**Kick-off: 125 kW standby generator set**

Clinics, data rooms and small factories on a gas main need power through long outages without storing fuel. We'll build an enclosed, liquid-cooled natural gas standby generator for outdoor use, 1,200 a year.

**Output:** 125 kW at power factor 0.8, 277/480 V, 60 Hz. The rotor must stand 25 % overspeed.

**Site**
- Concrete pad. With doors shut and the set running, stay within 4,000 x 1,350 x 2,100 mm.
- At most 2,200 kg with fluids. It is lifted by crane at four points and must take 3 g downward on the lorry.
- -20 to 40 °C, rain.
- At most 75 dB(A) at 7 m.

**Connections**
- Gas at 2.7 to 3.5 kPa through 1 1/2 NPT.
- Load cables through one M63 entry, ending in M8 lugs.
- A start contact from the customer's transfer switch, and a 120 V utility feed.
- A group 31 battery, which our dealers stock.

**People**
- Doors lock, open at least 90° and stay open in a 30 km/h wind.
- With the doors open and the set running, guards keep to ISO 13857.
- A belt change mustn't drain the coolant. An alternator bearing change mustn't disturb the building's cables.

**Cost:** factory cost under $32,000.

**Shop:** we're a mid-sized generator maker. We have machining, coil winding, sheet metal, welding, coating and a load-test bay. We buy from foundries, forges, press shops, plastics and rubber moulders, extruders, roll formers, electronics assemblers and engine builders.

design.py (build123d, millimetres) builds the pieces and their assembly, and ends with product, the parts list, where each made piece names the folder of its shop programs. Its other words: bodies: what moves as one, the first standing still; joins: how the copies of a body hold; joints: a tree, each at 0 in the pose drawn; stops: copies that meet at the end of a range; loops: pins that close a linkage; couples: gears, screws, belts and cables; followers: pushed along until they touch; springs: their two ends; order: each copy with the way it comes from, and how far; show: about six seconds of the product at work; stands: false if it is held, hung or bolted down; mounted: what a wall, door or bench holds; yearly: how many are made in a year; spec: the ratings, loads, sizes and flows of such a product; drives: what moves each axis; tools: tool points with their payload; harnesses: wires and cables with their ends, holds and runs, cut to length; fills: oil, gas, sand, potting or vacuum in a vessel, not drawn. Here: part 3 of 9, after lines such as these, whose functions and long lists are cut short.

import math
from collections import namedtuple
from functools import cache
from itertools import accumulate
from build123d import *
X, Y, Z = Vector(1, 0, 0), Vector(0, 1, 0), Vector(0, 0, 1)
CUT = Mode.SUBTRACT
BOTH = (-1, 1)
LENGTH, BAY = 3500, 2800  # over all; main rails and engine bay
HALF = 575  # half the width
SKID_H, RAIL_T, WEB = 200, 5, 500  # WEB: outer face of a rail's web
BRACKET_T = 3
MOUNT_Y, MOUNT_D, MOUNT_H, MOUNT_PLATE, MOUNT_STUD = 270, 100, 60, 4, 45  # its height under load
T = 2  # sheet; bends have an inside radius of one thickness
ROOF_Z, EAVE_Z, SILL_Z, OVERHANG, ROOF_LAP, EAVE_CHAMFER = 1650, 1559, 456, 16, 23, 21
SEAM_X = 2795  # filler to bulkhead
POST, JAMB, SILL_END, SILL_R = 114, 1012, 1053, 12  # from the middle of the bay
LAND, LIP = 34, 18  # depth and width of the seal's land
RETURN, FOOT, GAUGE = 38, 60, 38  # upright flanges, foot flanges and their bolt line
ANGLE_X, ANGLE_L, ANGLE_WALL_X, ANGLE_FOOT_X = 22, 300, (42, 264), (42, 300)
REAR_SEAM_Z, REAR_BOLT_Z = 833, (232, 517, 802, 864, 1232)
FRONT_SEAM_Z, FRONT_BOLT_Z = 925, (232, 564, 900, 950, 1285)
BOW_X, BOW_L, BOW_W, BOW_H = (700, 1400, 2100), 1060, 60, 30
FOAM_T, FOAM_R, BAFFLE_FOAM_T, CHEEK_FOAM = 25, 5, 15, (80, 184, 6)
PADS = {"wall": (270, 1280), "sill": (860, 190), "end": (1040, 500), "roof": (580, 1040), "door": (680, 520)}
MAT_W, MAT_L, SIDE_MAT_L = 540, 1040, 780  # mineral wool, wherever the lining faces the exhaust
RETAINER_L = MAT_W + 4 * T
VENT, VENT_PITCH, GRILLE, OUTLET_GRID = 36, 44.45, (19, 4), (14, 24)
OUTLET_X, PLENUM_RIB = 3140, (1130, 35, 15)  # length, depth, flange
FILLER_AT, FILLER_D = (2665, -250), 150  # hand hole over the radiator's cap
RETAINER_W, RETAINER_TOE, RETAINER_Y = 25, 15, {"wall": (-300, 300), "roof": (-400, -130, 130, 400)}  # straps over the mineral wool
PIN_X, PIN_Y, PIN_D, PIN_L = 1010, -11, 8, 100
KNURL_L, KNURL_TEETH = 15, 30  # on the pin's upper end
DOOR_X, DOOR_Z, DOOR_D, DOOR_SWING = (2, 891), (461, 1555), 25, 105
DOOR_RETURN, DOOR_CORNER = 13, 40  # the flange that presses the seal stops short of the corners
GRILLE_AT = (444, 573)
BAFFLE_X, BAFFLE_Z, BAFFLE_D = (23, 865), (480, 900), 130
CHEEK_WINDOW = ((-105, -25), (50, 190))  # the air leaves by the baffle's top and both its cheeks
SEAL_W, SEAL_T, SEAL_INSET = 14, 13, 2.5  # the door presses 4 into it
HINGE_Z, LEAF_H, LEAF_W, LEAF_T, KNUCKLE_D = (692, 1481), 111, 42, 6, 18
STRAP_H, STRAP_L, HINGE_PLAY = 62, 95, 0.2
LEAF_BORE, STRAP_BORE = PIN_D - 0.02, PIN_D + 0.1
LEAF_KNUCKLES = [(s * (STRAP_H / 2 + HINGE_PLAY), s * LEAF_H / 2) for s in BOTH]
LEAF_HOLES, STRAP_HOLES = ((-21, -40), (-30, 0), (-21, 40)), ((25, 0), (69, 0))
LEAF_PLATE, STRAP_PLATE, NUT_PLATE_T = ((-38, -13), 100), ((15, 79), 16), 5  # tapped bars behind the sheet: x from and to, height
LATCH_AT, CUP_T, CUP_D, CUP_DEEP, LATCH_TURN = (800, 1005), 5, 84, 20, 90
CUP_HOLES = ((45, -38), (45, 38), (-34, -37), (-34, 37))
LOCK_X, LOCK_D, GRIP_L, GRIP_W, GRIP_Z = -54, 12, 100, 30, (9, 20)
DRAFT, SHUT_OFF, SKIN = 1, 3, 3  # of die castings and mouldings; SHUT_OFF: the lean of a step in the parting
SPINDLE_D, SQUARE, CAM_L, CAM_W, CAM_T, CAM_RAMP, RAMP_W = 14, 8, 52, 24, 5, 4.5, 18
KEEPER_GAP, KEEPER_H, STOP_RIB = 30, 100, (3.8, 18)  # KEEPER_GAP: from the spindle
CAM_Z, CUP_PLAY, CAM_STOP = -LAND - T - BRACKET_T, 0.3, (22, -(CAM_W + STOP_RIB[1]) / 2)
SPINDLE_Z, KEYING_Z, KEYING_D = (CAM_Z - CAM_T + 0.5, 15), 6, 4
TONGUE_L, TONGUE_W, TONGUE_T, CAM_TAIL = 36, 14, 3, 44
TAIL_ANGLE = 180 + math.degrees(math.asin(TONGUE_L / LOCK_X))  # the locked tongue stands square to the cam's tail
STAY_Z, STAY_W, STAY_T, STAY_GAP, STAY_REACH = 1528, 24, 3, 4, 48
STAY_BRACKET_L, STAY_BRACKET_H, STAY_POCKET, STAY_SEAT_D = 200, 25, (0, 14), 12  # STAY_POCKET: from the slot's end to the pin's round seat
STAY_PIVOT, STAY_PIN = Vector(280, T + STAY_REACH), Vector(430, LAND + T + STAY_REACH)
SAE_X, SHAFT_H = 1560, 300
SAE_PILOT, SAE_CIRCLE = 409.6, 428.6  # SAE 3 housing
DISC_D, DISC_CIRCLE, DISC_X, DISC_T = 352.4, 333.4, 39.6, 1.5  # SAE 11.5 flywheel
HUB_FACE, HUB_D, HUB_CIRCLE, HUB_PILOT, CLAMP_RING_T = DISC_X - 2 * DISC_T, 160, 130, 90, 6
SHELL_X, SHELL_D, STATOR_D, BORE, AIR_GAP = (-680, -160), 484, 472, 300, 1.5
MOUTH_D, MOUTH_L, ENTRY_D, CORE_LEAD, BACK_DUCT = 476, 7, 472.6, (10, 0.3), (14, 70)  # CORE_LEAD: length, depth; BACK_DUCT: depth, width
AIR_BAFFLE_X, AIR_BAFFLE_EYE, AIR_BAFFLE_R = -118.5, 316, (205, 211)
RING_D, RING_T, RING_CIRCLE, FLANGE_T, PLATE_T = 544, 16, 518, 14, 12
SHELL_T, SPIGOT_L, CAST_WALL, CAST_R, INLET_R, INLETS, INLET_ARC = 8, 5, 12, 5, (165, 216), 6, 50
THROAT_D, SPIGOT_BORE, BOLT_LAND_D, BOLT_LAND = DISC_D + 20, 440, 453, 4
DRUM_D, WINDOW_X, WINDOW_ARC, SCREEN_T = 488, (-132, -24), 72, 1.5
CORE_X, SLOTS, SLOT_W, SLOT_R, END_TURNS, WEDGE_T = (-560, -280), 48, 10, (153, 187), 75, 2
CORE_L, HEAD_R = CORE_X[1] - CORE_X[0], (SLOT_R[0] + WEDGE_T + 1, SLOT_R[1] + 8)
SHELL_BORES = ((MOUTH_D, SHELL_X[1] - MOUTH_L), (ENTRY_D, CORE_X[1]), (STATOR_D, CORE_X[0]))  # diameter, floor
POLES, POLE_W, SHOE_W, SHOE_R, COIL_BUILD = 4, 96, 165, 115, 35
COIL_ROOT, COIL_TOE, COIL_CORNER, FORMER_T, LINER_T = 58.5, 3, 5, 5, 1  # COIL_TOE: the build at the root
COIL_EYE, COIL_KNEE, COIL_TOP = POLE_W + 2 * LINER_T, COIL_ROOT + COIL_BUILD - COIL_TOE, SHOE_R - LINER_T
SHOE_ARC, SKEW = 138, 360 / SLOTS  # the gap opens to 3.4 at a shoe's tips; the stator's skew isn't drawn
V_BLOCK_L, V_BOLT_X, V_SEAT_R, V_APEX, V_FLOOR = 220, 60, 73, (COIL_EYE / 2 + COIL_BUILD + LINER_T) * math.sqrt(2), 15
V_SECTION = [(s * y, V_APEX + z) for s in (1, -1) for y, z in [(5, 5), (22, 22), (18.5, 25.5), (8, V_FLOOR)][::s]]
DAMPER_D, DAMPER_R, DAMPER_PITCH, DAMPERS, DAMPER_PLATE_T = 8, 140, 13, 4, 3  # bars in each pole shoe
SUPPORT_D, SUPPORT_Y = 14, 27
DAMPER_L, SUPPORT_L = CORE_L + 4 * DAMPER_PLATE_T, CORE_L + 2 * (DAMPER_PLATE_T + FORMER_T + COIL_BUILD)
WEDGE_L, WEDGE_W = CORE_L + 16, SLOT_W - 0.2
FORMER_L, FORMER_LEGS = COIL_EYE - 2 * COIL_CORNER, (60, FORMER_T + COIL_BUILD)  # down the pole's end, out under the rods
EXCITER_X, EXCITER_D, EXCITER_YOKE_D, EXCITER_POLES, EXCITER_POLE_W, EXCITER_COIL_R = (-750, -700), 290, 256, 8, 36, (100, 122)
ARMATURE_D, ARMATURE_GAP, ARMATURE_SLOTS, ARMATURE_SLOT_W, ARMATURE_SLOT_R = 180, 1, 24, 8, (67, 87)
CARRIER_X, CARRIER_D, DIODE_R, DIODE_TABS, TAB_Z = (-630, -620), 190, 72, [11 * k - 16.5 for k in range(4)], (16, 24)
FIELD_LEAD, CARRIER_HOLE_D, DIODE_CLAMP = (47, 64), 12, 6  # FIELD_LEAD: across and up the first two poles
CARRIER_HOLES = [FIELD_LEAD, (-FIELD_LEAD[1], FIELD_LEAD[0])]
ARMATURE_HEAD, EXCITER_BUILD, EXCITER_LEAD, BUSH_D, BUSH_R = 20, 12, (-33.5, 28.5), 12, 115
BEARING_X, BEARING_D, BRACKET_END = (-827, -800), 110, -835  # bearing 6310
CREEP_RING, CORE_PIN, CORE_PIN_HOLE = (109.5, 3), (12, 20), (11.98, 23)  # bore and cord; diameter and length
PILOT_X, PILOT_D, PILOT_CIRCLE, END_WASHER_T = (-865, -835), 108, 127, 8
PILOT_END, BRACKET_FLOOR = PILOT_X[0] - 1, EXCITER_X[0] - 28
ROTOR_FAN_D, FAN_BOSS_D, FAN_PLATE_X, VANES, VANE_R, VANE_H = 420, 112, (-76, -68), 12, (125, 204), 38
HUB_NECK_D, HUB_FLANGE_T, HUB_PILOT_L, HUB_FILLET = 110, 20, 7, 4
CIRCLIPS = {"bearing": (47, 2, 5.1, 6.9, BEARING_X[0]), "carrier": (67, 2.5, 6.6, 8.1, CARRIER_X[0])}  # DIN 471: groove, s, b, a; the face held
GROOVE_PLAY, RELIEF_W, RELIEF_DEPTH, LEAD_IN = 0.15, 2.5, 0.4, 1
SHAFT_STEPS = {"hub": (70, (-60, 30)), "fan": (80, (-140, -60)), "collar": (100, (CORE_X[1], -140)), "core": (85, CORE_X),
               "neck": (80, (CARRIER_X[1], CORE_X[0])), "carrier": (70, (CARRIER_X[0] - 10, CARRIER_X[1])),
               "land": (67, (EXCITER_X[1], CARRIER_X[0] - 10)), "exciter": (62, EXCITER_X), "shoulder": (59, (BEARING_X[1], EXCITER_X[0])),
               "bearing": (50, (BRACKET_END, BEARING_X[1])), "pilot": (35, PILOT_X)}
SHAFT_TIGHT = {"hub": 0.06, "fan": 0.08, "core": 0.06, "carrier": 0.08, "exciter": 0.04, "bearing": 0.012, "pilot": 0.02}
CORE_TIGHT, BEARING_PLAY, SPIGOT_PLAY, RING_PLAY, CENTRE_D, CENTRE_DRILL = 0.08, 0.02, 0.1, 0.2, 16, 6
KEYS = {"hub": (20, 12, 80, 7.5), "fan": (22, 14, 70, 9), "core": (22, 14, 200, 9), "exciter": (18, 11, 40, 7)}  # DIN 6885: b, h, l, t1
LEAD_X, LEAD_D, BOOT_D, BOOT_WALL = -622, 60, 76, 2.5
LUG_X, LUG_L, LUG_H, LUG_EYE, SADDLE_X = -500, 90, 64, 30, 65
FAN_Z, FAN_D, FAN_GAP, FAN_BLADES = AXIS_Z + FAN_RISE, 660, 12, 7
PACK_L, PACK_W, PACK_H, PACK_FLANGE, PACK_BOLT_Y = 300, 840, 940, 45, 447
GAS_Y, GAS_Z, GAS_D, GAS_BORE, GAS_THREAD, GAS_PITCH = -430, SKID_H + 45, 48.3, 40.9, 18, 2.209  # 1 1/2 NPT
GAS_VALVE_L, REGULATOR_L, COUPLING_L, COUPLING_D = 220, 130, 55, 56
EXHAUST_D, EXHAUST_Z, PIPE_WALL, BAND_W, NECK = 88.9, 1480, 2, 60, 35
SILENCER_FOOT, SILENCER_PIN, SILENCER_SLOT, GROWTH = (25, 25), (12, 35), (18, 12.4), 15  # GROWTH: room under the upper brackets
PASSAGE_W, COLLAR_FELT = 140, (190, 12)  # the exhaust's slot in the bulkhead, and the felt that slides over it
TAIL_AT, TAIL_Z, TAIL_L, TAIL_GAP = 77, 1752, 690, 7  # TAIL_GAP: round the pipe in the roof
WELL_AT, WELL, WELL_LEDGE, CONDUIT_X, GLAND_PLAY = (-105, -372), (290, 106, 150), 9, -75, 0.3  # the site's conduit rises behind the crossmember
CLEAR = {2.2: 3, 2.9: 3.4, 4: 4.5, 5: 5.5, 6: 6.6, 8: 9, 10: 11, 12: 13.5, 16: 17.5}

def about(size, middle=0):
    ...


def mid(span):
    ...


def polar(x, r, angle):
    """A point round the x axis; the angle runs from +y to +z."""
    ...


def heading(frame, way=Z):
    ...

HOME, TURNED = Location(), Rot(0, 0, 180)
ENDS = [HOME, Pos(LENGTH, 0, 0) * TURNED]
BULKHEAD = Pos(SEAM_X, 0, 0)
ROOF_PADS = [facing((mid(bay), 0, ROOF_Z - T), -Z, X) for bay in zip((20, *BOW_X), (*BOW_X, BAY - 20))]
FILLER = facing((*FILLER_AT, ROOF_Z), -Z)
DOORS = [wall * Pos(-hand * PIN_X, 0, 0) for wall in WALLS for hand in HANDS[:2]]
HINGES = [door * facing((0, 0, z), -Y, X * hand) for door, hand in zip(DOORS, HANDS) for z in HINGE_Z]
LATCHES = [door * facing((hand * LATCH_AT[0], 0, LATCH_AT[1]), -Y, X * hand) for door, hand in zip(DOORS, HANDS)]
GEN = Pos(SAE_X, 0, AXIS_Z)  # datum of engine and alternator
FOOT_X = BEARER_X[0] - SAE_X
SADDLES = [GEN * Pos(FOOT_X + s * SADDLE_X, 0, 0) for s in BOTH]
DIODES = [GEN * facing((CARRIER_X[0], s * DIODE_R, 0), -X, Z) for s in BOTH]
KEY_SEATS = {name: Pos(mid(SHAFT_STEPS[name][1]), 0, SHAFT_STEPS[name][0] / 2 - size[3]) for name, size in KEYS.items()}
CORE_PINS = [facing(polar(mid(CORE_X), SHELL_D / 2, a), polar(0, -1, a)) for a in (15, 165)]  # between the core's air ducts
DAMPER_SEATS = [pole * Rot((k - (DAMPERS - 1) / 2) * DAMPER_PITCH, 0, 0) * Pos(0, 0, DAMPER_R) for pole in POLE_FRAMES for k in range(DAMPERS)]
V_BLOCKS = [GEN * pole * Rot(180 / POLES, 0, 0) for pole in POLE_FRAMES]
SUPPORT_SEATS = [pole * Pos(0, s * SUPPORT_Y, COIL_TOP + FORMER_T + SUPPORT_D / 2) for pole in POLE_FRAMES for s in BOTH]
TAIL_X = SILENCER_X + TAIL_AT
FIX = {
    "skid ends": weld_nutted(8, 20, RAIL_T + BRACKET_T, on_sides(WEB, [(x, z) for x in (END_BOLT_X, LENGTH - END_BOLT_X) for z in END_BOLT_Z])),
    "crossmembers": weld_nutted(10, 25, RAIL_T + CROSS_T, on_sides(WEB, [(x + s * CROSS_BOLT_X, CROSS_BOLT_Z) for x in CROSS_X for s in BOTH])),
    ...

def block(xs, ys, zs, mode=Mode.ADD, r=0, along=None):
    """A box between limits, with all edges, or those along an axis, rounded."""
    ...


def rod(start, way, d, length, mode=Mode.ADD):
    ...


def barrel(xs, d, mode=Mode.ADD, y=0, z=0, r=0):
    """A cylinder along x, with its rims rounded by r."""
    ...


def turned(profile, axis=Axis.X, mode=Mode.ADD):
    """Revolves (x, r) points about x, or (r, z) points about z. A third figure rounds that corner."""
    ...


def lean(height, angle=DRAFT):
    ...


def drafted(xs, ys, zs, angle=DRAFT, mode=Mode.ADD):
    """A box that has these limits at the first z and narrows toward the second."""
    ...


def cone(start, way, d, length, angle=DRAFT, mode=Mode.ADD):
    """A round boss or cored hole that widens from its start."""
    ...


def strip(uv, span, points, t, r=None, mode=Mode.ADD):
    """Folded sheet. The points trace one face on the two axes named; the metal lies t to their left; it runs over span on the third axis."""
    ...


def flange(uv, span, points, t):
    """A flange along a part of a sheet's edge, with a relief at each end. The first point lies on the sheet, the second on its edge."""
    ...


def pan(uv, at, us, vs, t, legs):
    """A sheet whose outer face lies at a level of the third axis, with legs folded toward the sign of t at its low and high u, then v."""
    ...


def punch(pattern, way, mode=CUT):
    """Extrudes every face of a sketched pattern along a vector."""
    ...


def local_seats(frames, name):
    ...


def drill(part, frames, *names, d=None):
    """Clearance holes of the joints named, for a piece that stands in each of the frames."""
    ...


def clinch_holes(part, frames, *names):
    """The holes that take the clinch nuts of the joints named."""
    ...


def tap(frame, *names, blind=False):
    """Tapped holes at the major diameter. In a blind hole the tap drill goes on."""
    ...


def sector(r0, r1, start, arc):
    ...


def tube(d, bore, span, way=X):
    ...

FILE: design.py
def end_panel(half, zs, upper):
    """Flanged at the seam and on the skid; an upper panel carries the roof."""
    between = about(2 * (HALF - RETURN - 2 * T))
    if upper:
        strip("xz", about(2 * half), [(FOOT, zs[1]), (0, zs[1]), (0, zs[0])], T)
    else:
        block((0, T), about(2 * half), zs)
        flange("xz", between, [(0, zs[1] - 20), (0, zs[1]), (RETURN, zs[1])], -T)
    flange("xz", between, [(0, zs[0] + 20), (0, zs[0]), (RETURN if upper else ANGLE_X - T, zs[0])], T)


def make_rear_lower_panel():
    with BuildPart() as part:
        end_panel(HALF - 2 * T, (SKID_H, REAR_SEAM_Z), False)
        drill(part, ENDS[:1], "rear wall")
        clinch_holes(part, ENDS[:1], "rear seam")
        barrel((0, T), COUPLING_D + 1, CUT, GAS_Y, GAS_Z)  # gas inlet
    return part.part


def make_rear_upper_panel():
    with BuildPart() as part:
        end_panel(HALF - 2 * T, (REAR_SEAM_Z, ROOF_Z - T), True)
        drill(part, ENDS[:1], "rear wall", "rear seam")
        clinch_holes(part, ENDS[:1], "roof top")
    return part.part


def make_front_lower_panel():
    with BuildPart() as part:
        end_panel(HALF - 3 * T, (SKID_H, FRONT_SEAM_Z), False)
        drill(part, ENDS[1:], "front wall")
        clinch_holes(part, ENDS[1:], "front seam")
    return part.part


def make_front_upper_panel():
    with BuildPart() as part:
        end_panel(HALF - 3 * T, (FRONT_SEAM_Z, ROOF_Z - 2 * T), True)
        drill(part, ENDS[1:], "front wall", "front seam")
        clinch_holes(part, ENDS[1:], "plenum top")
    return part.part


def make_bulkhead():
    with BuildPart() as part:
        strip("xz", about(2 * (HALF - 3 * T)), [(T, SKID_H), (T, ROOF_Z - T), (-45, ROOF_Z - T)], T)
        block((0, T), about(PACK_W - 20), about(PACK_H - 20, FAN_Z), CUT, 15, Axis.X)
        with BuildSketch(Plane.YZ) as passage:  # the lagged link rises in it as the silencer grows
            with Locations((0, EXHAUST_Z + GROWTH / 2)):
                SlotOverall(PASSAGE_W + GROWTH, PASSAGE_W, rotation=90)
        punch(passage, X * T)
        drill(part, [BULKHEAD], "bulkhead", "pack front")
        clinch_holes(part, [BULKHEAD], "roof top")
    return part.part


def roof_sheet(half, top, lap_x, end_x):
    """A lid with two skirts, open where it laps and flanged over the end wall."""
    out = math.copysign(1, end_x - lap_x)
    strip("yz", (lap_x, end_x - out * 2 * T), [(-half, EAVE_Z), (-half, top), (half, top), (half, EAVE_Z)], -T)
    strip("xz", about(2 * (half - 2 * T)), [(end_x - out * 30, top), (end_x, top), (end_x, EAVE_Z + EAVE_CHAMFER)], -out * T)
    clip_skirts(end_x, out, EAVE_CHAMFER - T)


def clip_skirts(x, out, size):
    with BuildSketch(Plane.XZ) as corner:
        Polygon((x, EAVE_Z), (x, EAVE_Z + size), (x - out * size, EAVE_Z), align=None)
    extrude(corner.sketch, HALF + T, both=True, mode=CUT)


@cache
def roof_half():
    with BuildPart() as part:
        roof_sheet(HALF + T, ROOF_Z, SEAM_X + ROOF_LAP, -OVERHANG)
        clip_skirts(SEAM_X + ROOF_LAP, 1, ROOF_LAP)
        drill(part, [HOME], "roof", "roof top")
        split(bisect_by=Plane.XZ)  # two halves, butt welded along the middle and dressed flush
    return part.part


def make_near_roof():
    with BuildPart() as part:
        add(roof_half())
        rod(FILLER.position, -Z, FILLER_D + GLAND_PLAY, T, CUT)
    return part.part


def make_far_roof():
    return mirror(roof_half(), Plane.XZ)


def outlet_holes():
    """Middles of the square holes through which the cooling air leaves"""
    grid = [at.position + X * OUTLET_X for at in GridLocations(VENT_PITCH, VENT_PITCH, *OUTLET_GRID).local_locations]
    return [(p.X, p.Y) for p in grid if max(abs(p.X - TAIL_X), abs(p.Y)) > EXHAUST_D]


def make_plenum_roof():
    with BuildPart() as part:
        roof_sheet(HALF, ROOF_Z - T, SEAM_X + 2 * T, LENGTH + OVERHANG)
        drill(part, [HOME], "plenum roof", "plenum top")
        with BuildSketch(Plane.XY.offset(ROOF_Z)) as outlet:
            with Locations(*outlet_holes()):
                Rectangle(VENT, VENT)
            with Locations((TAIL_X, 0)):
                Circle(EXHAUST_D / 2 + TAIL_GAP)
        punch(outlet, -3 * T * Z)
    return part.part


def make_plenum_rib():
    length, depth, toe = PLENUM_RIB
    with BuildPart() as part:
        block(about(T), about(length), (-depth, 0))
        block((-T / 2, toe - T / 2), about(length), (-depth, T - depth))
    return part.part


def make_door_header():
    with BuildPart() as part:
        strip("yz", about(JAMB - POST - 2), [(0, 70), (0, 0), (LAND, 0), (LAND, -LIP)], T)
    return part.part


def make_roof_bow():
    half, toe = BOW_W / 2, BOW_W / 2 + 20
    with BuildPart() as part:
        strip("xz", about(BOW_L), [(-toe, 0), (-half, 0), (-half, -BOW_H), (half, -BOW_H), (half, 0), (toe, 0)], -T)
    return part.part


def lining(w, h, t=FOAM_T):  # acoustic foam
    with BuildPart() as part:
        with BuildSketch():
            RectangleRounded(w, h, FOAM_R)
        extrude(amount=t)
    return part.part


def make_wall_lining():
    return lining(*PADS["wall"])


def make_sill_lining():
    return lining(*PADS["sill"])


def make_end_lining():
    return lining(*PADS["end"])


def make_insulation(length=MAT_L):  # foil-faced mineral wool
    return lining(MAT_W, length)


def make_notched_insulation():
    x, y, _ = (ROOF_PADS[-1].inverse() * FILLER).position
    with BuildPart() as part:
        add(make_insulation())
        block((x - FILLER_D / 2 - 10, x + FILLER_D), about(FILLER_D + 20, y), (0, FOAM_T), CUT, 40, Axis.Z)
    return part.part


def make_insulation_strap():
    """Spot welded to the panel before it is coated; the mat is then drawn in under it."""
    half, crown = RETAINER_L / 2, FOAM_T + T
    toe = half + RETAINER_TOE
    with BuildPart() as part:
        strip("xz", about(RETAINER_W), [(-toe, T), (-half, T), (-half, crown), (half, crown), (half, T), (toe, T)], -T)
    return part.part


def make_roof_lining():
    return lining(*PADS["roof"])


def make_door_lining():
    return lining(*PADS["door"])


def make_baffle_lining():
    return lining(BAFFLE_X[1] - BAFFLE_X[0] - 4 * T, BAFFLE_Z[1] - BAFFLE_Z[0] - 4 * T, BAFFLE_FOAM_T)


def make_cheek_lining():
    return lining(*CHEEK_FOAM)


# ---------------------------------------------------------------- Doors
@cache
def make_left_door():
    with BuildPart() as part:
        pan("xz", 0, DOOR_X, DOOR_Z, T, [DOOR_D] * 4)
        for uv, ends, (low, high) in (("xy", DOOR_X, DOOR_Z), ("zy", DOOR_Z, DOOR_X)):
            for end, s in zip(ends, BOTH):
                flange(uv, (low + DOOR_CORNER, high - DOOR_CORNER), [(end, DOOR_D / 2), (end, DOOR_D), (end - s * DOOR_RETURN, DOOR_D)], s * T)
        drill(part, DOORS[:1], "hinge straps")
        clinch_holes(part, DOORS[:1], "latch cups")
        with BuildSketch(Plane.XZ.offset(T)) as holes:
            with Locations(GRILLE_AT), GridLocations(VENT_PITCH, VENT_PITCH, *GRILLE):
                Rectangle(VENT, VENT)
            with Locations(LATCH_AT):
                Circle(CUP_D / 2 + 0.5)
                with Locations((LOCK_X, 0)):
                    Circle(LOCK_D / 2 + 0.25)
        punch(holes, 3 * T * Y)
    return part.part


def make_right_door():
    return mirror(make_left_door(), Plane.YZ)


def make_door_baffle():
    with BuildPart() as part:
        pan("xz", 0, about(BAFFLE_X[1] - BAFFLE_X[0]), about(BAFFLE_Z[1] - BAFFLE_Z[0]), -T, [BAFFLE_D - T] * 3 + [0])
        block(about(DOOR_X[1]), about(36, -BAFFLE_D), about(30, HINGE_Z[0] - mid(BAFFLE_Z)), CUT, 5, Axis.X)  # clears the lower hinge's nut
        block(about(DOOR_X[1]), *CHEEK_WINDOW, CUT, 10, Axis.X)
    return part.part


def make_door_seal():
    w, h = JAMB - POST - 2 * SEAL_INSET, EAVE_Z - SILL_Z - 2 * SEAL_INSET
    with BuildPart() as part:
        with BuildSketch(Plane.XZ):
            Rectangle(w, h)
            Rectangle(w - 2 * SEAL_W, h - 2 * SEAL_W, mode=CUT)
        extrude(amount=SEAL_T)
    return part.part


def pin_hole(d, half=LEAF_H / 2):
    rod((0, -half, -PIN_Y), Y, d, 2 * half, CUT)


def knuckle(ys, side):
    """A barrel round the pin, with a flank that runs down to the plate on one side."""
    r, pin = KNUCKLE_D / 2, Vector(0, -PIN_Y)
    shoulder = pin + Vector(side * r, 0).rotate(Axis.Z, side * 3 * DRAFT)
    with BuildPart() as part:
        with BuildSketch(Plane.XZ):
            with Locations(pin):
                Circle(r)
            Polygon(*[(side * SKIN, 0), (shoulder.X + side * lean(shoulder.Y, 3 * DRAFT), 0), shoulder, pin + Vector(side * 2, 0)][::side], align=None)
        extrude(amount=LEAF_H, both=True)
        drafted(about(2 * KNUCKLE_D), ys, (0, 2 * KNUCKLE_D), SHUT_OFF, Mode.INTERSECT)
    return part.part


def cored_plate(outline, t, holes, *lands):
    """A plate that is hollow behind, but for its rim, the lands and a boss round each screw."""
    with BuildPart() as part:
        extrude(outline, t, dir=Z, taper=2 * DRAFT)
        fillet(part.edges().group_by(Axis.Z)[-1], t / 3)
        with BuildSketch():
            offset(outline, -SKIN)
            add(lands, mode=CUT)
            with Locations(*holes):
                Circle(6, mode=CUT)
        extrude(amount=t - SKIN, dir=Z, taper=4 * DRAFT, mode=CUT)
        fillet(part.edges().filter_by_position(Axis.Z, *about(0.02, t - SKIN)), 0.5)
        for at in holes:
            cone((*at, 0), Z, CLEAR[5], t, 2 * DRAFT, CUT)
    return part.part


def make_hinge_leaf(bore=LEAF_BORE):
    gap, half = LEAF_KNUCKLES[1]
    with BuildSketch() as outline:
        with BuildLine():
            Polyline((8 - LEAF_W, -half), (-SKIN, -half), (-SKIN, half), (8 - LEAF_W, half))
            ThreePointArc((8 - LEAF_W, half), (-LEAF_W, 0), (8 - LEAF_W, -half))
        make_face()
        fillet(outline.vertices().group_by(Axis.X)[0], 14)
    plate = cored_plate(outline.sketch, LEAF_T, LEAF_HOLES, Rectangle(KNUCKLE_D + 6, 2 * LEAF_H))
    with BuildPart() as part:
        add([plate, *(knuckle(ys, -1) for ys in LEAF_KNUCKLES)])
        drafted(about(KNUCKLE_D + 1), about(2 * gap), (0, 2 * KNUCKLE_D), -SHUT_OFF, CUT)
        if bore:
            pin_hole(bore)
    return part.part


def make_hinge_strap(bore=STRAP_BORE):
    half, nose = STRAP_H / 2, (STRAP_L - 9, 13.5)
    with BuildSketch() as outline:
        with BuildLine():
            Polyline((12, half), (SKIN, half), (SKIN, -half), (12, -half))
            for s in BOTH:
                TangentArc((12, s * half), (nose[0], s * nose[1]), tangent=(1, 0))
            ThreePointArc((nose[0], -nose[1]), (STRAP_L, 0), nose)
        make_face()
    plate = cored_plate(outline.sketch, LEAF_T, STRAP_HOLES, Rectangle(KNUCKLE_D + 8, 2 * STRAP_H))
    with BuildPart() as part:
        add([plate, knuckle((-half, half), 1)])
        if bore:
            pin_hole(bore)
    return part.part


def nut_plate(xs, height, joint):
    with BuildPart() as part:
        block(xs, about(height), (-T - NUT_PLATE_T, -T))
        for at in local_seats(HINGES[:1], joint)[:len(FIX[joint].seats) // len(HINGES)]:
            rod(at.position, -Z, FIX[joint].d, FIX[joint].length, CUT)
    return part.part


def make_leaf_nut_plate():
    return nut_plate(*LEAF_PLATE, "hinge leaves")


def make_strap_nut_plate():
    return nut_plate(*STRAP_PLATE, "hinge straps")

def make_hinge_pin():
    with BuildPart() as part:
        rod((0, 0, 0), Z, PIN_D, PIN_L)
        chamfer(part.edges().filter_by(GeomType.CIRCLE), 0.8)
        with BuildSketch(Plane.XY.offset(PIN_L - LEAD_IN)):  # the crests are rolled up to 8.2 and bite into the leaf; drawn lower
            Polygon(*(Vector(PIN_D / 2 + (0.03, -0.1)[k % 2], 0).rotate(Axis.Z, 180 * k / KNURL_TEETH) for k in range(2 * KNURL_TEETH)), align=None)
        rod(Z * (PIN_L - LEAD_IN), -Z, PIN_D, KNURL_L, CUT)
        extrude(amount=-KNURL_L)
    return part.part


def make_latch_cup():
    r, floor, foot, root = CUP_D / 2, SKIN - CUP_DEEP, CAM_Z + CUP_PLAY, 2 * SKIN - CUP_DEEP
    with BuildSketch() as shield:
        Polygon((-75, 0), (-20, -76), (70, -76), (70, 76), (-20, 76), align=None)
        with BuildLine():
            for s in BOTH:
                TangentArc((8, s * 61), (-76, 0), tangent=(-1, 0))
                TangentArc((8, s * 61), (62, s * 46), tangent=(1, 0))
            Line((62, -46), (62, 46))
        make_face(mode=Mode.INTERSECT)
        for corner, radius in ((1, 50), (0, 12), (-1, 20)):
            fillet(shield.vertices().group_by(Axis.X)[corner], radius)
    plate = cored_plate(shield.sketch, CUP_T, CUP_HOLES, Circle(r), Pos(LOCK_X, 0) * Circle(LOCK_D / 2 + SKIN))
    with BuildPart() as part:
        add(plate)
        turned([(0, 0), (r, 0), (r - 4, -CUP_DEEP, 5), (10.5, -CUP_DEEP, 1), (10, foot), (0, foot)], Axis.Z)
        with BuildPart(mode=Mode.PRIVATE) as stop:  # two ribs stop the cam's arm when shut and its tail when open
            drafted(about(STOP_RIB[0]), about(STOP_RIB[1] + 2 * lean(root - CAM_Z)), (root, CAM_Z - CAM_T))
        with Locations(CAM_STOP, Rot(0, 0, TAIL_ANGLE + LATCH_TURN) * Pos(26, STOP_RIB[1] / 2)):
            add(stop.part)
        turned([(0, CUP_T), (r - 2, CUP_T), (r - 6.5, floor, 2), (0, floor)], Axis.Z, CUT)
        cone((0, 0, floor), -Z, SPINDLE_D + 0.3, floor - foot, -DRAFT, CUT)
        cone((LOCK_X, 0, 0), Z, LOCK_D + 0.2, CUP_T, mode=CUT)
    return part.part


def make_latch_handle():
    floor, ceiling = SKIN - CUP_DEEP, GRIP_Z[1] - SKIN
    with BuildPart() as part:
        with BuildSketch(Plane.XY.offset(GRIP_Z[0])) as grip:
            with BuildLine():
                for s in BOTH:
                    ThreePointArc((0, s * (GRIP_L / 2 + 4)), (-s * GRIP_W / 2, 0), (0, -s * (GRIP_L / 2 + 4)))
            make_face()
            fillet(grip.vertices(), 4.5)
        extrude(amount=GRIP_Z[1] - GRIP_Z[0], dir=Z, taper=2 * DRAFT)
        fillet(part.edges().group_by(Axis.Z)[-1], SKIN)
        with BuildSketch(Plane.XY.offset(GRIP_Z[0])):
            offset(grip.sketch_local, -SKIN)
        extrude(amount=ceiling - GRIP_Z[0], dir=Z, taper=2 * DRAFT, mode=CUT)
        cone((0, 0, floor), Z, SPINDLE_D + SKIN, ceiling - floor)
        fillet(part.edges().filter_by_position(Axis.Z, ceiling - 0.01, ceiling + 0.01), 0.8)
        cone((0, 0, floor), -Z, SPINDLE_D, floor - CAM_Z, -DRAFT)
        add(make_latch_spindle(), mode=CUT)
        block(about(SQUARE), about(SQUARE), (CAM_Z, floor), CUT)
    return part.part


def make_latch_spindle():  # cast into the handle, whose metal runs through the cross hole
    with BuildPart() as part:
        block(about(SQUARE), about(SQUARE), SPINDLE_Z)
        barrel(about(SQUARE), KEYING_D, CUT, z=KEYING_Z)
        tap(LATCHES[0], "latch cams", blind=True)
    return part.part


def make_latch_cam():
    with BuildPart() as part:
        with BuildSketch():
            with Locations(((CAM_L - CAM_W / 2) / 2, 0)):
                SlotOverall(CAM_L + CAM_W / 2, CAM_W)
            Rectangle(CAM_TAIL, 10, rotation=TAIL_ANGLE, align=(Align.MIN, Align.MAX))
            Rectangle(SQUARE + 0.2, SQUARE + 0.2, mode=CUT)
        extrude(amount=-CAM_T)
        with BuildSketch(Plane.YZ.offset(CAM_L / 2)):  # the ramp that draws the door onto its seal
            Polygon((-CAM_W / 2, -CAM_RAMP), (RAMP_W - CAM_W / 2, 0), (-CAM_W / 2, 0), align=None)
        extrude(amount=CAM_L / 2, dir=X, mode=CUT)
    return part.part


def make_lock_barrel():
    with BuildPart() as part:
        turned([(0, CUP_T + 1.5), (7, CUP_T + 1.5), (8, CUP_T), (LOCK_D / 2, CUP_T), (LOCK_D / 2, CAM_Z - 0.9), (0, CAM_Z - 0.9)], Axis.Z)
        Hole(4.05)
        rod((0, 0, CUP_T), Z, 10.1, 1.5, CUT)
    return part.part


def make_lock_plug():
    with BuildPart() as part:
        rod((0, 0, CUP_T), Z, 10, 1.5)
        rod((0, 0, CUP_T), -Z, 8, CUP_T - CAM_Z + 1)
        block(about(5), about(5), (0, CAM_Z - CAM_T))
        block(about(1.6), about(6), (-15, 2 * CUP_T), CUT)
    return part.part


def make_lock_tongue():
    with BuildPart() as part:
        with BuildSketch(Plane.XY.offset(CAM_Z - 1)):
            with Locations(Rot(0, 0, TAIL_ANGLE - 90) * Pos((TONGUE_L - TONGUE_W / 2) / 2, 0)):
                SlotOverall(TONGUE_L + TONGUE_W / 2 - 1, TONGUE_W)
            Rectangle(5, 5, mode=CUT)
        extrude(amount=-TONGUE_T)
    return part.part


def make_thin_nut(d, flats, height):
    with BuildPart() as part:
        with BuildSketch():
            RegularPolygon(flats / 2, 6, major_radius=False)
            Circle(d / 2, mode=CUT)
        extrude(amount=height)
    return part.part


def make_stay_bracket():
    with BuildPart() as part:
        strip("yz", about(STAY_BRACKET_L), [(-STAY_REACH, -STAY_BRACKET_H), (-STAY_REACH, 0), (14, 0)], -BRACKET_T)
        fillet(part.edges().filter_by(Axis.Z).group_by(Axis.Y)[-1], 40)
        Hole(CLEAR[6] / 2)
    return part.part


def make_door_stay():
    pin, width = Y * PIN_Y, PIN_D + 2 * HINGE_PLAY
    shut, wide = ((STAY_PIN - pin - (STAY_PIVOT - pin).rotate(Axis.Z, -a)).length for a in (0, DOOR_SWING))
    slot = (shut - 5, wide - HINGE_PLAY)
    end, pocket = X * slot[1], X * slot[1] + Vector(STAY_POCKET)
    with BuildPart() as part:
        with BuildSketch():
            with Locations((wide / 2, 0)):
                SlotCenterToCenter(wide + 6, STAY_W)
            with Locations(pocket):
                Circle(STAY_W / 2)
            with Locations((mid(slot), 0)):
                SlotCenterToCenter(slot[1] - slot[0], width, mode=CUT)
            SlotCenterPoint((end + pocket) / 2, pocket, width, mode=CUT)
            with Locations(pocket):  # wider than its neck: the pin sits behind a shoulder whichever way the door is pushed
                Circle(STAY_SEAT_D / 2, mode=CUT)
            Circle((PIN_D + HINGE_PLAY) / 2, mode=CUT)
        extrude(amount=STAY_T / 2, both=True)
    return part.part


# ---------------------------------------------------------------- Alternator
def seat_d(name):
    return SHAFT_STEPS[name][0]


def keyway_top(name):
    _, h, _, t1 = KEYS[name]
    return seat_d(name) / 2 + h - t1 + 0.4


def keyed_bore(name, xs, stock=0):
    barrel(xs, seat_d(name) - 2 * stock, CUT)
    block(xs, about(KEYS[name][0]), (0, keyway_top(name)), CUT)


def mouth(x, way, d):
    """Profile points of a bore's chamfer; the bore runs that way from x."""
    return [(x, d / 2 + LEAD_IN), (x + way * LEAD_IN, d / 2)]


def nose(x, way, d):
    """Profile points of a spigot's chamfer; the spigot runs that way from x."""
    return [(x, d / 2 - LEAD_IN), (x + way * LEAD_IN, d / 2)]


def spigot(face, way, bore):
    """From the tip of a spigot that stands that way on a face, to its root."""
    return [*nose(face + way * SPIGOT_L, -way, bore - SPIGOT_PLAY), (face, (bore - SPIGOT_PLAY) / 2)]


def core_pin_holes():
    """Two dowels take the torque of a short circuit off the core's press fit."""
    for at in CORE_PINS:
        rod(at.position, heading(at), *CORE_PIN_HOLE, CUT)


def make_core_pin():
    with BuildPart() as part:
        rod((0, 0, 0), Z, *CORE_PIN)
        chamfer(part.edges().filter_by(GeomType.CIRCLE), 0.8)
    return part.part


def make_stator_shell():
    with BuildPart() as part:  # the entry guides the core, which is then pressed down to the end of its bore
        add(tube(SHELL_D, SHELL_D - 2 * SHELL_T, SHELL_X))
        barrel((SHELL_X[0], SHELL_X[0] + 2 * SPIGOT_L), STATOR_D, CUT)
        for d, x in SHELL_BORES:
            barrel((x, SHELL_X[1]), d, CUT)
        rod((LEAD_X, 0, 0), Z, LEAD_D, SHELL_D, CUT)
        core_pin_holes()
    return part.part


def air_baffle_line():
    """Its inside, from the eye to the rim that lies in the shell's mouth."""
    depth = AIR_BAFFLE_X - SHELL_X[1] + MOUTH_L
    with BuildLine() as line:
        FilletPolyline((AIR_BAFFLE_EYE / 2, 0), (AIR_BAFFLE_R[0], 0), (AIR_BAFFLE_R[1], depth), (MOUTH_D / 2 - 0.3, depth), radius=6)
    return line.wire()


def make_air_baffle():
    (eye, _, _), (rim, depth, _) = air_baffle_line() @ 0, air_baffle_line() @ 1
    floor, mouth_r = AIR_BAFFLE_R
    shift = lean(SCREEN_T, math.degrees(math.atan2(depth, mouth_r - floor)) / 2)
    with BuildPart() as part:
        turned([(eye, -SCREEN_T), (floor + shift, -SCREEN_T, 6 + SCREEN_T), (mouth_r + shift, depth - SCREEN_T, 6 - SCREEN_T), (rim, depth - SCREEN_T),
                (rim, depth), (mouth_r, depth, 6), (floor, 0, 6), (eye, 0)], Axis.Z)
    return part.part


def make_shell_ring():
    with BuildPart() as part:
        barrel(about(RING_T), RING_D)
        barrel(about(RING_T), SHELL_D + RING_PLAY, CUT)
        tap(GEN * Pos(SHELL_X[1] - RING_T / 2, 0, 0), "adaptor")
    return part.part


def make_alternator_saddle():
    base = PLATE_T - SHAFT_H
    with BuildPart() as part:
        with BuildSketch(Plane.YZ):
            Polygon((-300, base), (300, base), (300, base + 15), (215, -130), (-215, -130), (-300, base + 15), align=None)
            Circle(SHELL_D / 2, mode=CUT)
        extrude(amount=PLATE_T / 2, both=True)
        drill(part, SADDLES[:1], "frame earth")
    return part.part


def make_alternator_foot():
    with BuildPart() as part:
        block(about(170), about(2 * MOUNT_Y + MOUNT_D + 10), (0, PLATE_T), r=15, along=Axis.Z)
        drill(part, [GEN * Pos(FOOT_X, 0, -SHAFT_H)], "mounts above")
    return part.part


def make_lifting_lug():
    with BuildPart() as part:
        block(about(LUG_L), about(PLATE_T), (0, LUG_H))
        fillet(part.edges().filter_by(Axis.Y).group_by(Axis.Z)[-1], LUG_EYE)
        rod((0, -PLATE_T, LUG_EYE), Y, LUG_EYE, 2 * PLATE_T, CUT)
    return part.part


def slot_sketch(count, width, radii):
    with BuildSketch() as sketch:
        with PolarLocations(mid(radii), count):
            Rectangle(radii[1] - radii[0], width)
    return sketch.sketch


def make_stator_core(stock=0):
    with BuildPart() as part:
        with BuildSketch(Plane.YZ.offset(CORE_X[0])):
            Circle((STATOR_D + CORE_TIGHT) / 2 + stock)
            Circle(BORE / 2, mode=CUT)
            add(slot_sketch(SLOTS, SLOT_W, SLOT_R), mode=CUT)
            add(slot_sketch(SLOTS, 3.5, (BORE / 2 - 1, SLOT_R[0])), mode=CUT)
            with PolarLocations(STATOR_D / 2, 12):  # air ducts along the back
                Rectangle(2 * BACK_DUCT[0], BACK_DUCT[1], mode=CUT)
        extrude(amount=CORE_L)
        if not stock:
            core_pin_holes()
            r = (STATOR_D + CORE_TIGHT) / 2
            turned([(CORE_X[0], r - CORE_LEAD[1]), (CORE_X[0] + CORE_LEAD[0], r), (CORE_X[0] + CORE_LEAD[0], r + 1), (CORE_X[0], r + 1)], mode=CUT)
    return part.part


def slot_winding(xs, count, width, radii, overhang, head_radii):
    """The room of a three-phase winding: lined slots and two end heads."""
    with BuildPart() as part:
        with BuildSketch(Plane.YZ.offset(xs[0] - overhang / 2)):
            add(slot_sketch(count, width, radii))
        extrude(amount=xs[1] - xs[0] + overhang)
        with BuildSketch(Plane.XZ):
            with Locations(*[(x + s * 0.6 * overhang, mid(head_radii)) for x, s in zip(xs, BOTH)]):
                RectangleRounded(0.8 * overhang, head_radii[1] - head_radii[0], 1)
        revolve(axis=Axis.X)
    return part.part


def make_stator_winding():
    return slot_winding(CORE_X, SLOTS, SLOT_W, (SLOT_R[0] + WEDGE_T, SLOT_R[1]), END_TURNS, HEAD_R)


def make_slot_wedge():
    with BuildPart() as part:
        block(about(WEDGE_L), about(WEDGE_W), (SLOT_R[0], SLOT_R[0] + WEDGE_T))
    return part.part


def pole_outline():
    """Four salient poles, with holes for the damper bars and the coil supports."""
    with BuildSketch() as shoe:
        with Locations((0, SHOE_R)):
            Rectangle(SHOE_W, BORE / 2 - SHOE_R, align=(Align.CENTER, Align.MIN))
        with Locations((0, BORE / 2 - AIR_GAP - SHOE_ARC)):
            Circle(SHOE_ARC, mode=Mode.INTERSECT)
    with BuildSketch() as sketch:
        add(slot_sketch(POLES, POLE_W, (0, SHOE_R)))
        add([shoe.sketch.rotate(Axis.Z, 360 * k / POLES) for k in range(POLES)])
        for angle in (45, 135):  # seats for the V-blocks' screws
            Rectangle(2 * V_SEAT_R, 12, rotation=angle)
        for places, d in ((DAMPER_SEATS, DAMPER_D), (SUPPORT_SEATS, SUPPORT_D)):
            with Locations(*[(at.position.Y, at.position.Z) for at in places]):
                Circle((d + 0.3) / 2, mode=CUT)
    return sketch.sketch


def make_rotor_core(stock=0):
    with BuildPart() as part:
        extrude(Plane.YZ.offset(CORE_X[0]) * pole_outline(), CORE_L, dir=X)
        keyed_bore("core", CORE_X, stock)
        if not stock:
            tap(GEN, "V-blocks", blind=True)
    return part.part


def make_damper_plate():
    with BuildPart() as part:
        extrude(Plane.YZ * pole_outline(), DAMPER_PLATE_T / 2, both=True)
        barrel(about(DAMPER_PLATE_T), seat_d("collar") + 2, CUT)
    return part.part


def make_damper_bar():
    with BuildPart() as part:
        barrel(about(DAMPER_L), DAMPER_D)
    return part.part


def make_coil_support():
    with BuildPart() as part:
        barrel(about(SUPPORT_L), SUPPORT_D)
    return part.part


def make_v_block():
    """Wedged between two field coils, it takes their sideways pull."""
    with BuildPart() as part:
        with BuildSketch(Plane.YZ):
            Polygon(*V_SECTION, align=None)
        extrude(amount=V_BLOCK_L / 2, both=True)
        drill(part, V_BLOCKS[:1], "V-blocks")
    return part.part


def make_coil_former():
    """An insulating angle: one leg lines the pole's end, the other spreads the coil end's pull on the two rods."""
    with BuildPart() as part:
        block(about(FORMER_L), (0, FORMER_LEGS[0]), (0, FORMER_T))
        block(about(FORMER_L), (0, FORMER_T), (0, FORMER_LEGS[1]))
    return part.part


def make_pole_liner():
    """Aramid board round a coil's side: up the pole's flank, out under its shoe, and down under the V-block."""
    flank, back = COIL_EYE / 2, COIL_EYE / 2 + COIL_BUILD
    with BuildPart() as part:
        strip("yz", about(CORE_L + 2 * DAMPER_PLATE_T), [(flank, COIL_ROOT - LINER_T), (flank, COIL_TOP), (back, COIL_TOP), (back, COIL_KNEE)], LINER_T)
    return part.part


def make_field_coil():
    length, width = CORE_L + 2 * (DAMPER_PLATE_T + FORMER_T), COIL_EYE
    with BuildPart() as part:
        for z, build in ((COIL_ROOT, COIL_TOE), (COIL_KNEE, COIL_BUILD), (COIL_TOP, COIL_BUILD)):
            with BuildSketch(Plane.XY.offset(z)):
                RectangleRounded(length + 2 * build, width + 2 * build, COIL_CORNER + build)
        loft(ruled=True)
        with BuildSketch():
            RectangleRounded(length, width, COIL_CORNER)
        extrude(amount=SHOE_R, mode=CUT)
        chamfer(part.edges().group_by(Axis.Z)[-1], LINER_T)
    return part.part


def shaft_half(way):
    """(name, diameter, outer x, inner x) of the steps from one end of the shaft up to its collar; way is the sign of x at that end."""
    names = list(SHAFT_STEPS)[::way]
    return [(name, seat_d(name) + SHAFT_TIGHT.get(name, 0), *SHAFT_STEPS[name][1][::-way]) for name in names[:names.index("collar") + 1]]


def shaft_grooves(way):
    """(x limits, floor diameter) of the grinding reliefs and circlip grooves on that half."""
    reliefs = [((inner, inner + way * RELIEF_W), seat_d(name) - 2 * RELIEF_DEPTH) for name, _, _, inner in shaft_half(way) if name in SHAFT_TIGHT]
    return reliefs + [((x, x - t - GROOVE_PLAY), d) for d, t, _, _, x in CIRCLIPS.values() if way < 0]


def make_rotor_shaft():
    rear, front = ([point for _, d, outer, inner in shaft_half(way) for point in (*nose(outer, -way, d), (inner, d / 2))][:-1] for way in BOTH)
    with BuildPart() as part:
        turned([(rear[0][0] + CENTRE_D / 2, 0), (rear[0][0], CENTRE_D / 2), *rear, *front[::-1], (front[0][0], CENTRE_D / 2), (front[0][0] - CENTRE_D / 2, 0)])
        rod((front[0][0], 0, 0), -X, CENTRE_DRILL, CENTRE_D, CUT)
        add([tube(seat_d("collar"), d, sorted(xs)) for way in BOTH for xs, d in shaft_grooves(way)], mode=CUT)
        for name in KEYS:
            add(KEY_SEATS[name] * make_key(name), mode=CUT)
        tap(GEN, "shaft end", blind=True)
    return part.part


def make_circlip(name):
    groove, t, width, lug, x = CIRCLIPS[name]
    with BuildPart() as part:
        with BuildSketch(Plane.YZ.offset(x - t)):
            with Locations((0, 0.2 * width)):
                Circle(groove / 2 + 0.8 * width)
            Rectangle(16, groove / 2 + lug, align=(Align.CENTER, Align.MAX))
            Circle(groove / 2, mode=CUT)
            Rectangle(6, groove, align=(Align.CENTER, Align.MAX), mode=CUT)
            with Locations((0, -(groove + lug) / 2)), GridLocations(11, 0, 2, 1):
                Circle(1.25, mode=CUT)
        extrude(amount=t)
    return part.part


def make_end_washer():
    return tube(44, CLEAR[12], (PILOT_END - END_WASHER_T, PILOT_END))


def make_key(name):
    b, h, length, _ = KEYS[name]
    with BuildPart() as part:
        with BuildSketch():
            SlotOverall(length, b)
        extrude(amount=h)
    return part.part


HUB_X = (SHAFT_STEPS["hub"][1][0], HUB_FACE + HUB_PILOT_L)


def make_drive_hub():
    (back, front), under, bore = HUB_X, HUB_FACE - HUB_FLANGE_T, seat_d("hub")
    with BuildPart() as part:
        turned([*nose(back, 1, HUB_NECK_D), (under, HUB_NECK_D / 2, HUB_FILLET), *nose(under, 1, HUB_D), *nose(HUB_FACE, -1, HUB_D)[::-1],
                (HUB_FACE, (HUB_PILOT - SPIGOT_PLAY) / 2), *nose(front, -1, HUB_PILOT - SPIGOT_PLAY)[::-1], *mouth(front, -1, bore), *mouth(back, 1, bore)[::-1]])
        keyed_bore("hub", HUB_X)
        tap(GEN, "hub")
    return part.part


def make_drive_disc():
    with BuildPart() as part:
        barrel((0, DISC_T), DISC_D - 0.1)
        barrel((0, DISC_T), HUB_PILOT, CUT)
        drill(part, [GEN * Pos(HUB_FACE, 0, 0)], "hub", "flywheel")
    return part.part


def make_clamp_ring():
    with BuildPart() as part:
        barrel((0, CLAMP_RING_T), HUB_D + 6)
        barrel((0, CLAMP_RING_T), HUB_PILOT + 0.5, CUT)
        drill(part, [GEN * Pos(DISC_X, 0, 0)], "hub")
    return part.part


def make_rotor_fan():
    (back, front), (under, over), boss, bore = SHAFT_STEPS["fan"][1], FAN_PLATE_X, FAN_BOSS_D / 2, seat_d("fan")
    with BuildPart() as vane:
        block((under, under + 1), (VANE_R[0] - 4, VANE_R[1] + 4), about(16))
        with BuildSketch(Plane((under, mid(VANE_R), 0), Y, -X)):
            SlotOverall(VANE_R[1] - VANE_R[0], 7)
        extrude(amount=VANE_H, taper=2 * DRAFT)
        fillet(vane.faces().filter_by(Plane.YZ).sort_by(Axis.X)[1].inner_wires()[0].edges(), 3)
    with BuildPart() as part:
        turned([(back, boss), (under, boss + lean(under - back, 2 * DRAFT), CAST_R), (under, ROTOR_FAN_D / 2), (over, ROTOR_FAN_D / 2),
                (over, boss + 2, CAST_R), (front, boss), *mouth(front, -1, bore), *mouth(back, 1, bore)[::-1]])
        add([vane.part.rotate(Axis.X, 360 * k / VANES) for k in range(VANES)])
        keyed_bore("fan", (back, front))
    return part.part


def make_armature_core(stock=0):
    with BuildPart() as part:
        with BuildSketch(Plane.YZ.offset(EXCITER_X[0])):
            Circle(ARMATURE_D / 2)
            add(slot_sketch(ARMATURE_SLOTS, ARMATURE_SLOT_W, ARMATURE_SLOT_R), mode=CUT)
            add(slot_sketch(ARMATURE_SLOTS, 2.5, (ARMATURE_SLOT_R[1], ARMATURE_D / 2 + 1)), mode=CUT)
        extrude(amount=EXCITER_X[1] - EXCITER_X[0])
        keyed_bore("exciter", EXCITER_X, stock)
    return part.part


def make_armature_winding():
    return slot_winding(EXCITER_X, ARMATURE_SLOTS, ARMATURE_SLOT_W, ARMATURE_SLOT_R, ARMATURE_HEAD, (ARMATURE_SLOT_R[0] - 3, ARMATURE_SLOT_R[1] + 2))


def make_exciter_core(stock=0):
    with BuildPart() as part:
        with BuildSketch(Plane.YZ.offset(EXCITER_X[0])):
            Circle((EXCITER_D + CORE_TIGHT) / 2 + stock)
            Circle(EXCITER_YOKE_D / 2, mode=CUT)
            add(slot_sketch(EXCITER_POLES, EXCITER_POLE_W, (EXCITER_COIL_R[0], EXCITER_YOKE_D / 2 + 1)))
            add(slot_sketch(EXCITER_POLES, 1.5 * EXCITER_POLE_W, (ARMATURE_D / 2 - 5, EXCITER_COIL_R[0])))
            Circle(ARMATURE_D / 2 + ARMATURE_GAP, mode=CUT)
        extrude(amount=EXCITER_X[1] - EXCITER_X[0])
    return part.part


def make_exciter_coil():
    length, width, build = EXCITER_X[1] - EXCITER_X[0] + 8, EXCITER_POLE_W + 1, EXCITER_BUILD
    with BuildPart() as part:
        with BuildSketch(Plane.XY.offset(EXCITER_COIL_R[0])):
            RectangleRounded(length + 2 * build, width + 2 * build, 3 + build)
            RectangleRounded(length, width, 3, mode=CUT)
        extrude(amount=EXCITER_COIL_R[1] - EXCITER_COIL_R[0])
    return part.part


def make_rectifier_carrier():
    with BuildPart() as part:
        barrel(CARRIER_X, CARRIER_D)
        barrel(CARRIER_X, seat_d("carrier"), CUT)
        tap(GEN, "diodes")
        for at in CARRIER_HOLES:
            barrel(CARRIER_X, CARRIER_HOLE_D, CUT, *at)
    return part.part


def make_diode_module():
    with BuildPart() as part:
        block(about(74), about(22), (0, 4), r=5, along=Axis.Z)
        block(about(46), about(22), (0, TAB_Z[0]), r=2, along=Axis.Z)
        for x in DIODE_TABS:
            block(about(DIODE_CLAMP, x), about(DIODE_CLAMP), TAB_Z)
        drill(part, DIODES[:1], "diodes")
    return part.part


def make_bearing_inner_ring():
    return tube(69.2, seat_d("bearing"), (0, BEARING_X[1] - BEARING_X[0]), Z)


def make_bearing_outer_ring():
    return tube(BEARING_D, 69.8, (0, BEARING_X[1] - BEARING_X[0]), Z)


def make_bearing_o_ring():
    with BuildPart() as part:
        Torus(sum(CREEP_RING) / 2, CREEP_RING[1] / 2)
    return part.part


ADAPTOR_OUTSIDE = [*spigot(SHELL_X[1], -1, MOUTH_D), (SHELL_X[1], RING_D / 2), (SHELL_X[1] + FLANGE_T, RING_D / 2), (SHELL_X[1] + FLANGE_T, DRUM_D / 2 + 3),
                   (SHELL_X[1] + FLANGE_T + 3, DRUM_D / 2), *nose(0, -1, DRUM_D)[::-1], *spigot(0, 1, SAE_PILOT)[::-1]]  # SAE 3 adaptor
ADAPTOR_CORED = [(SHELL_X[1] + FLANGE_T, SPIGOT_BORE / 2, 2 * CAST_R), (SHELL_X[1] + 22, DRUM_D / 2 - CAST_WALL, CAST_R),
                 (-FLANGE_T - BOLT_LAND, DRUM_D / 2 - CAST_WALL, 3)]


def adaptor_windows():
    """The air outlets, through which the coupling is bolted."""
    with BuildPart() as window:
        extrude(Plane.YZ.offset(WINDOW_X[0]) * sector(SPIGOT_BORE / 2, DRUM_D / 2 + 1, 45 - WINDOW_ARC / 2, WINDOW_ARC), WINDOW_X[1] - WINDOW_X[0], dir=X)
        fillet(window.edges().filter_by(GeomType.LINE).filter_by(Axis.X, reverse=True), 2 * CAST_R)
    return [window.part.rotate(Axis.X, 90 * k) for k in range(4)]


def make_adaptor():
    with BuildPart() as part:
        turned([*ADAPTOR_OUTSIDE[::-1], (SHELL_X[1] - SPIGOT_L, SPIGOT_BORE / 2), *ADAPTOR_CORED, (-FLANGE_T - BOLT_LAND, BOLT_LAND_D / 2),
                (-FLANGE_T, BOLT_LAND_D / 2), (-FLANGE_T, THROAT_D / 2), (SPIGOT_L, THROAT_D / 2)])
        add(adaptor_windows(), mode=CUT)
        drill(part, [GEN], "adaptor", "housing")
        tap(GEN, "screens")
    return part.part


def make_outlet_screen():
    r, width = DRUM_D / 2, WINDOW_X[1] - WINDOW_X[0]
    with BuildPart() as part:
        extrude(Plane.YZ.offset(WINDOW_X[0] - 4) * sector(r, r + SCREEN_T, -89, 178), width + 8, dir=X)
        with BuildSketch(Plane.YZ.offset(WINDOW_X[0] + 5)) as slots:
            for s in BOTH:
                with PolarLocations(r, 21, 45 * s - 32, 64, endpoint=True):
                    Rectangle(10, 8)
        punch(slots, X * (width - 10))
        drill(part, [GEN], "screens")
    return part.part


BRACKET_BACK, BRACKET_CUP_R = SHELL_X[0] - FLANGE_T, EXCITER_D / 2 + CAST_WALL
BRACKET_RIM = [*spigot(SHELL_X[0], 1, STATOR_D), (SHELL_X[0], RING_D / 2), (BRACKET_BACK, RING_D / 2), (BRACKET_BACK, BRACKET_CUP_R + CAST_R + 1)]
BRACKET_CUP = [(BRACKET_BACK - BOLT_LAND, BRACKET_CUP_R, CAST_R), (BRACKET_FLOOR - CAST_WALL, BRACKET_CUP_R - 4, 3 * CAST_R),
               (BRACKET_FLOOR - CAST_WALL, 74, 2 * CAST_R), (BRACKET_END, 72)]
BRACKET_WELL = [(BRACKET_FLOOR, EXCITER_D / 2 - 7, CAST_R), (EXCITER_X[0], EXCITER_D / 2 - 6)]
BEARING_SEAT = [*mouth(BRACKET_END, 1, BEARING_D + BEARING_PLAY), *mouth(BRACKET_FLOOR, -1, BEARING_D + BEARING_PLAY)[::-1]]  # H7: the ring floats, for the crankshaft locates the rotor
CREEP_GROOVE = (about(4, mid(BEARING_X)), BEARING_D + 1.6 * CREEP_RING[1])  # its O-ring, squeezed by a fifth, keeps the outer ring from turning
EXCITER_SEAT = [(EXCITER_X[0], EXCITER_D / 2), *mouth(SHELL_X[0], -1, EXCITER_D)[::-1], (SHELL_X[0], SPIGOT_BORE / 2), (SHELL_X[0] + SPIGOT_L, SPIGOT_BORE / 2)]
BUSH_SEAT = polar(BRACKET_FLOOR - CAST_WALL, BUSH_R, 90 + 180 / EXCITER_POLES)  # between the first two exciter coils


def bracket_inlets():
    with BuildPart() as inlet:
        with BuildSketch(Plane.YZ.offset(BRACKET_BACK - SPIGOT_L)) as outline:
            add(sector(*INLET_R, 180 / INLETS - INLET_ARC / 2, INLET_ARC))
            fillet(outline.vertices(), 2 * CAST_R)
        extrude(amount=FLANGE_T + 3 * SPIGOT_L, dir=X, taper=3 * DRAFT)
    return [inlet.part.rotate(Axis.X, 360 * k / INLETS) for k in range(INLETS)]


def make_end_bracket():
    with BuildPart() as part:
        turned([*BRACKET_RIM, (BRACKET_BACK - BOLT_LAND, BRACKET_RIM[-1][1]), *BRACKET_CUP, *BEARING_SEAT, *BRACKET_WELL, *EXCITER_SEAT])
        barrel(*CREEP_GROOVE, CUT)
        add(bracket_inlets(), mode=CUT)
        drill(part, [GEN], "end bracket")
        for at in local_seats([GEN], "inlet screen"):
            rod(at.position, X, FIX["inlet screen"].d, SCREEN_T + FLANGE_T, CUT)
        tap(GEN, "pilot", blind=True)
        rod(BUSH_SEAT, X, BUSH_D, CAST_WALL, CUT)
    return part.part
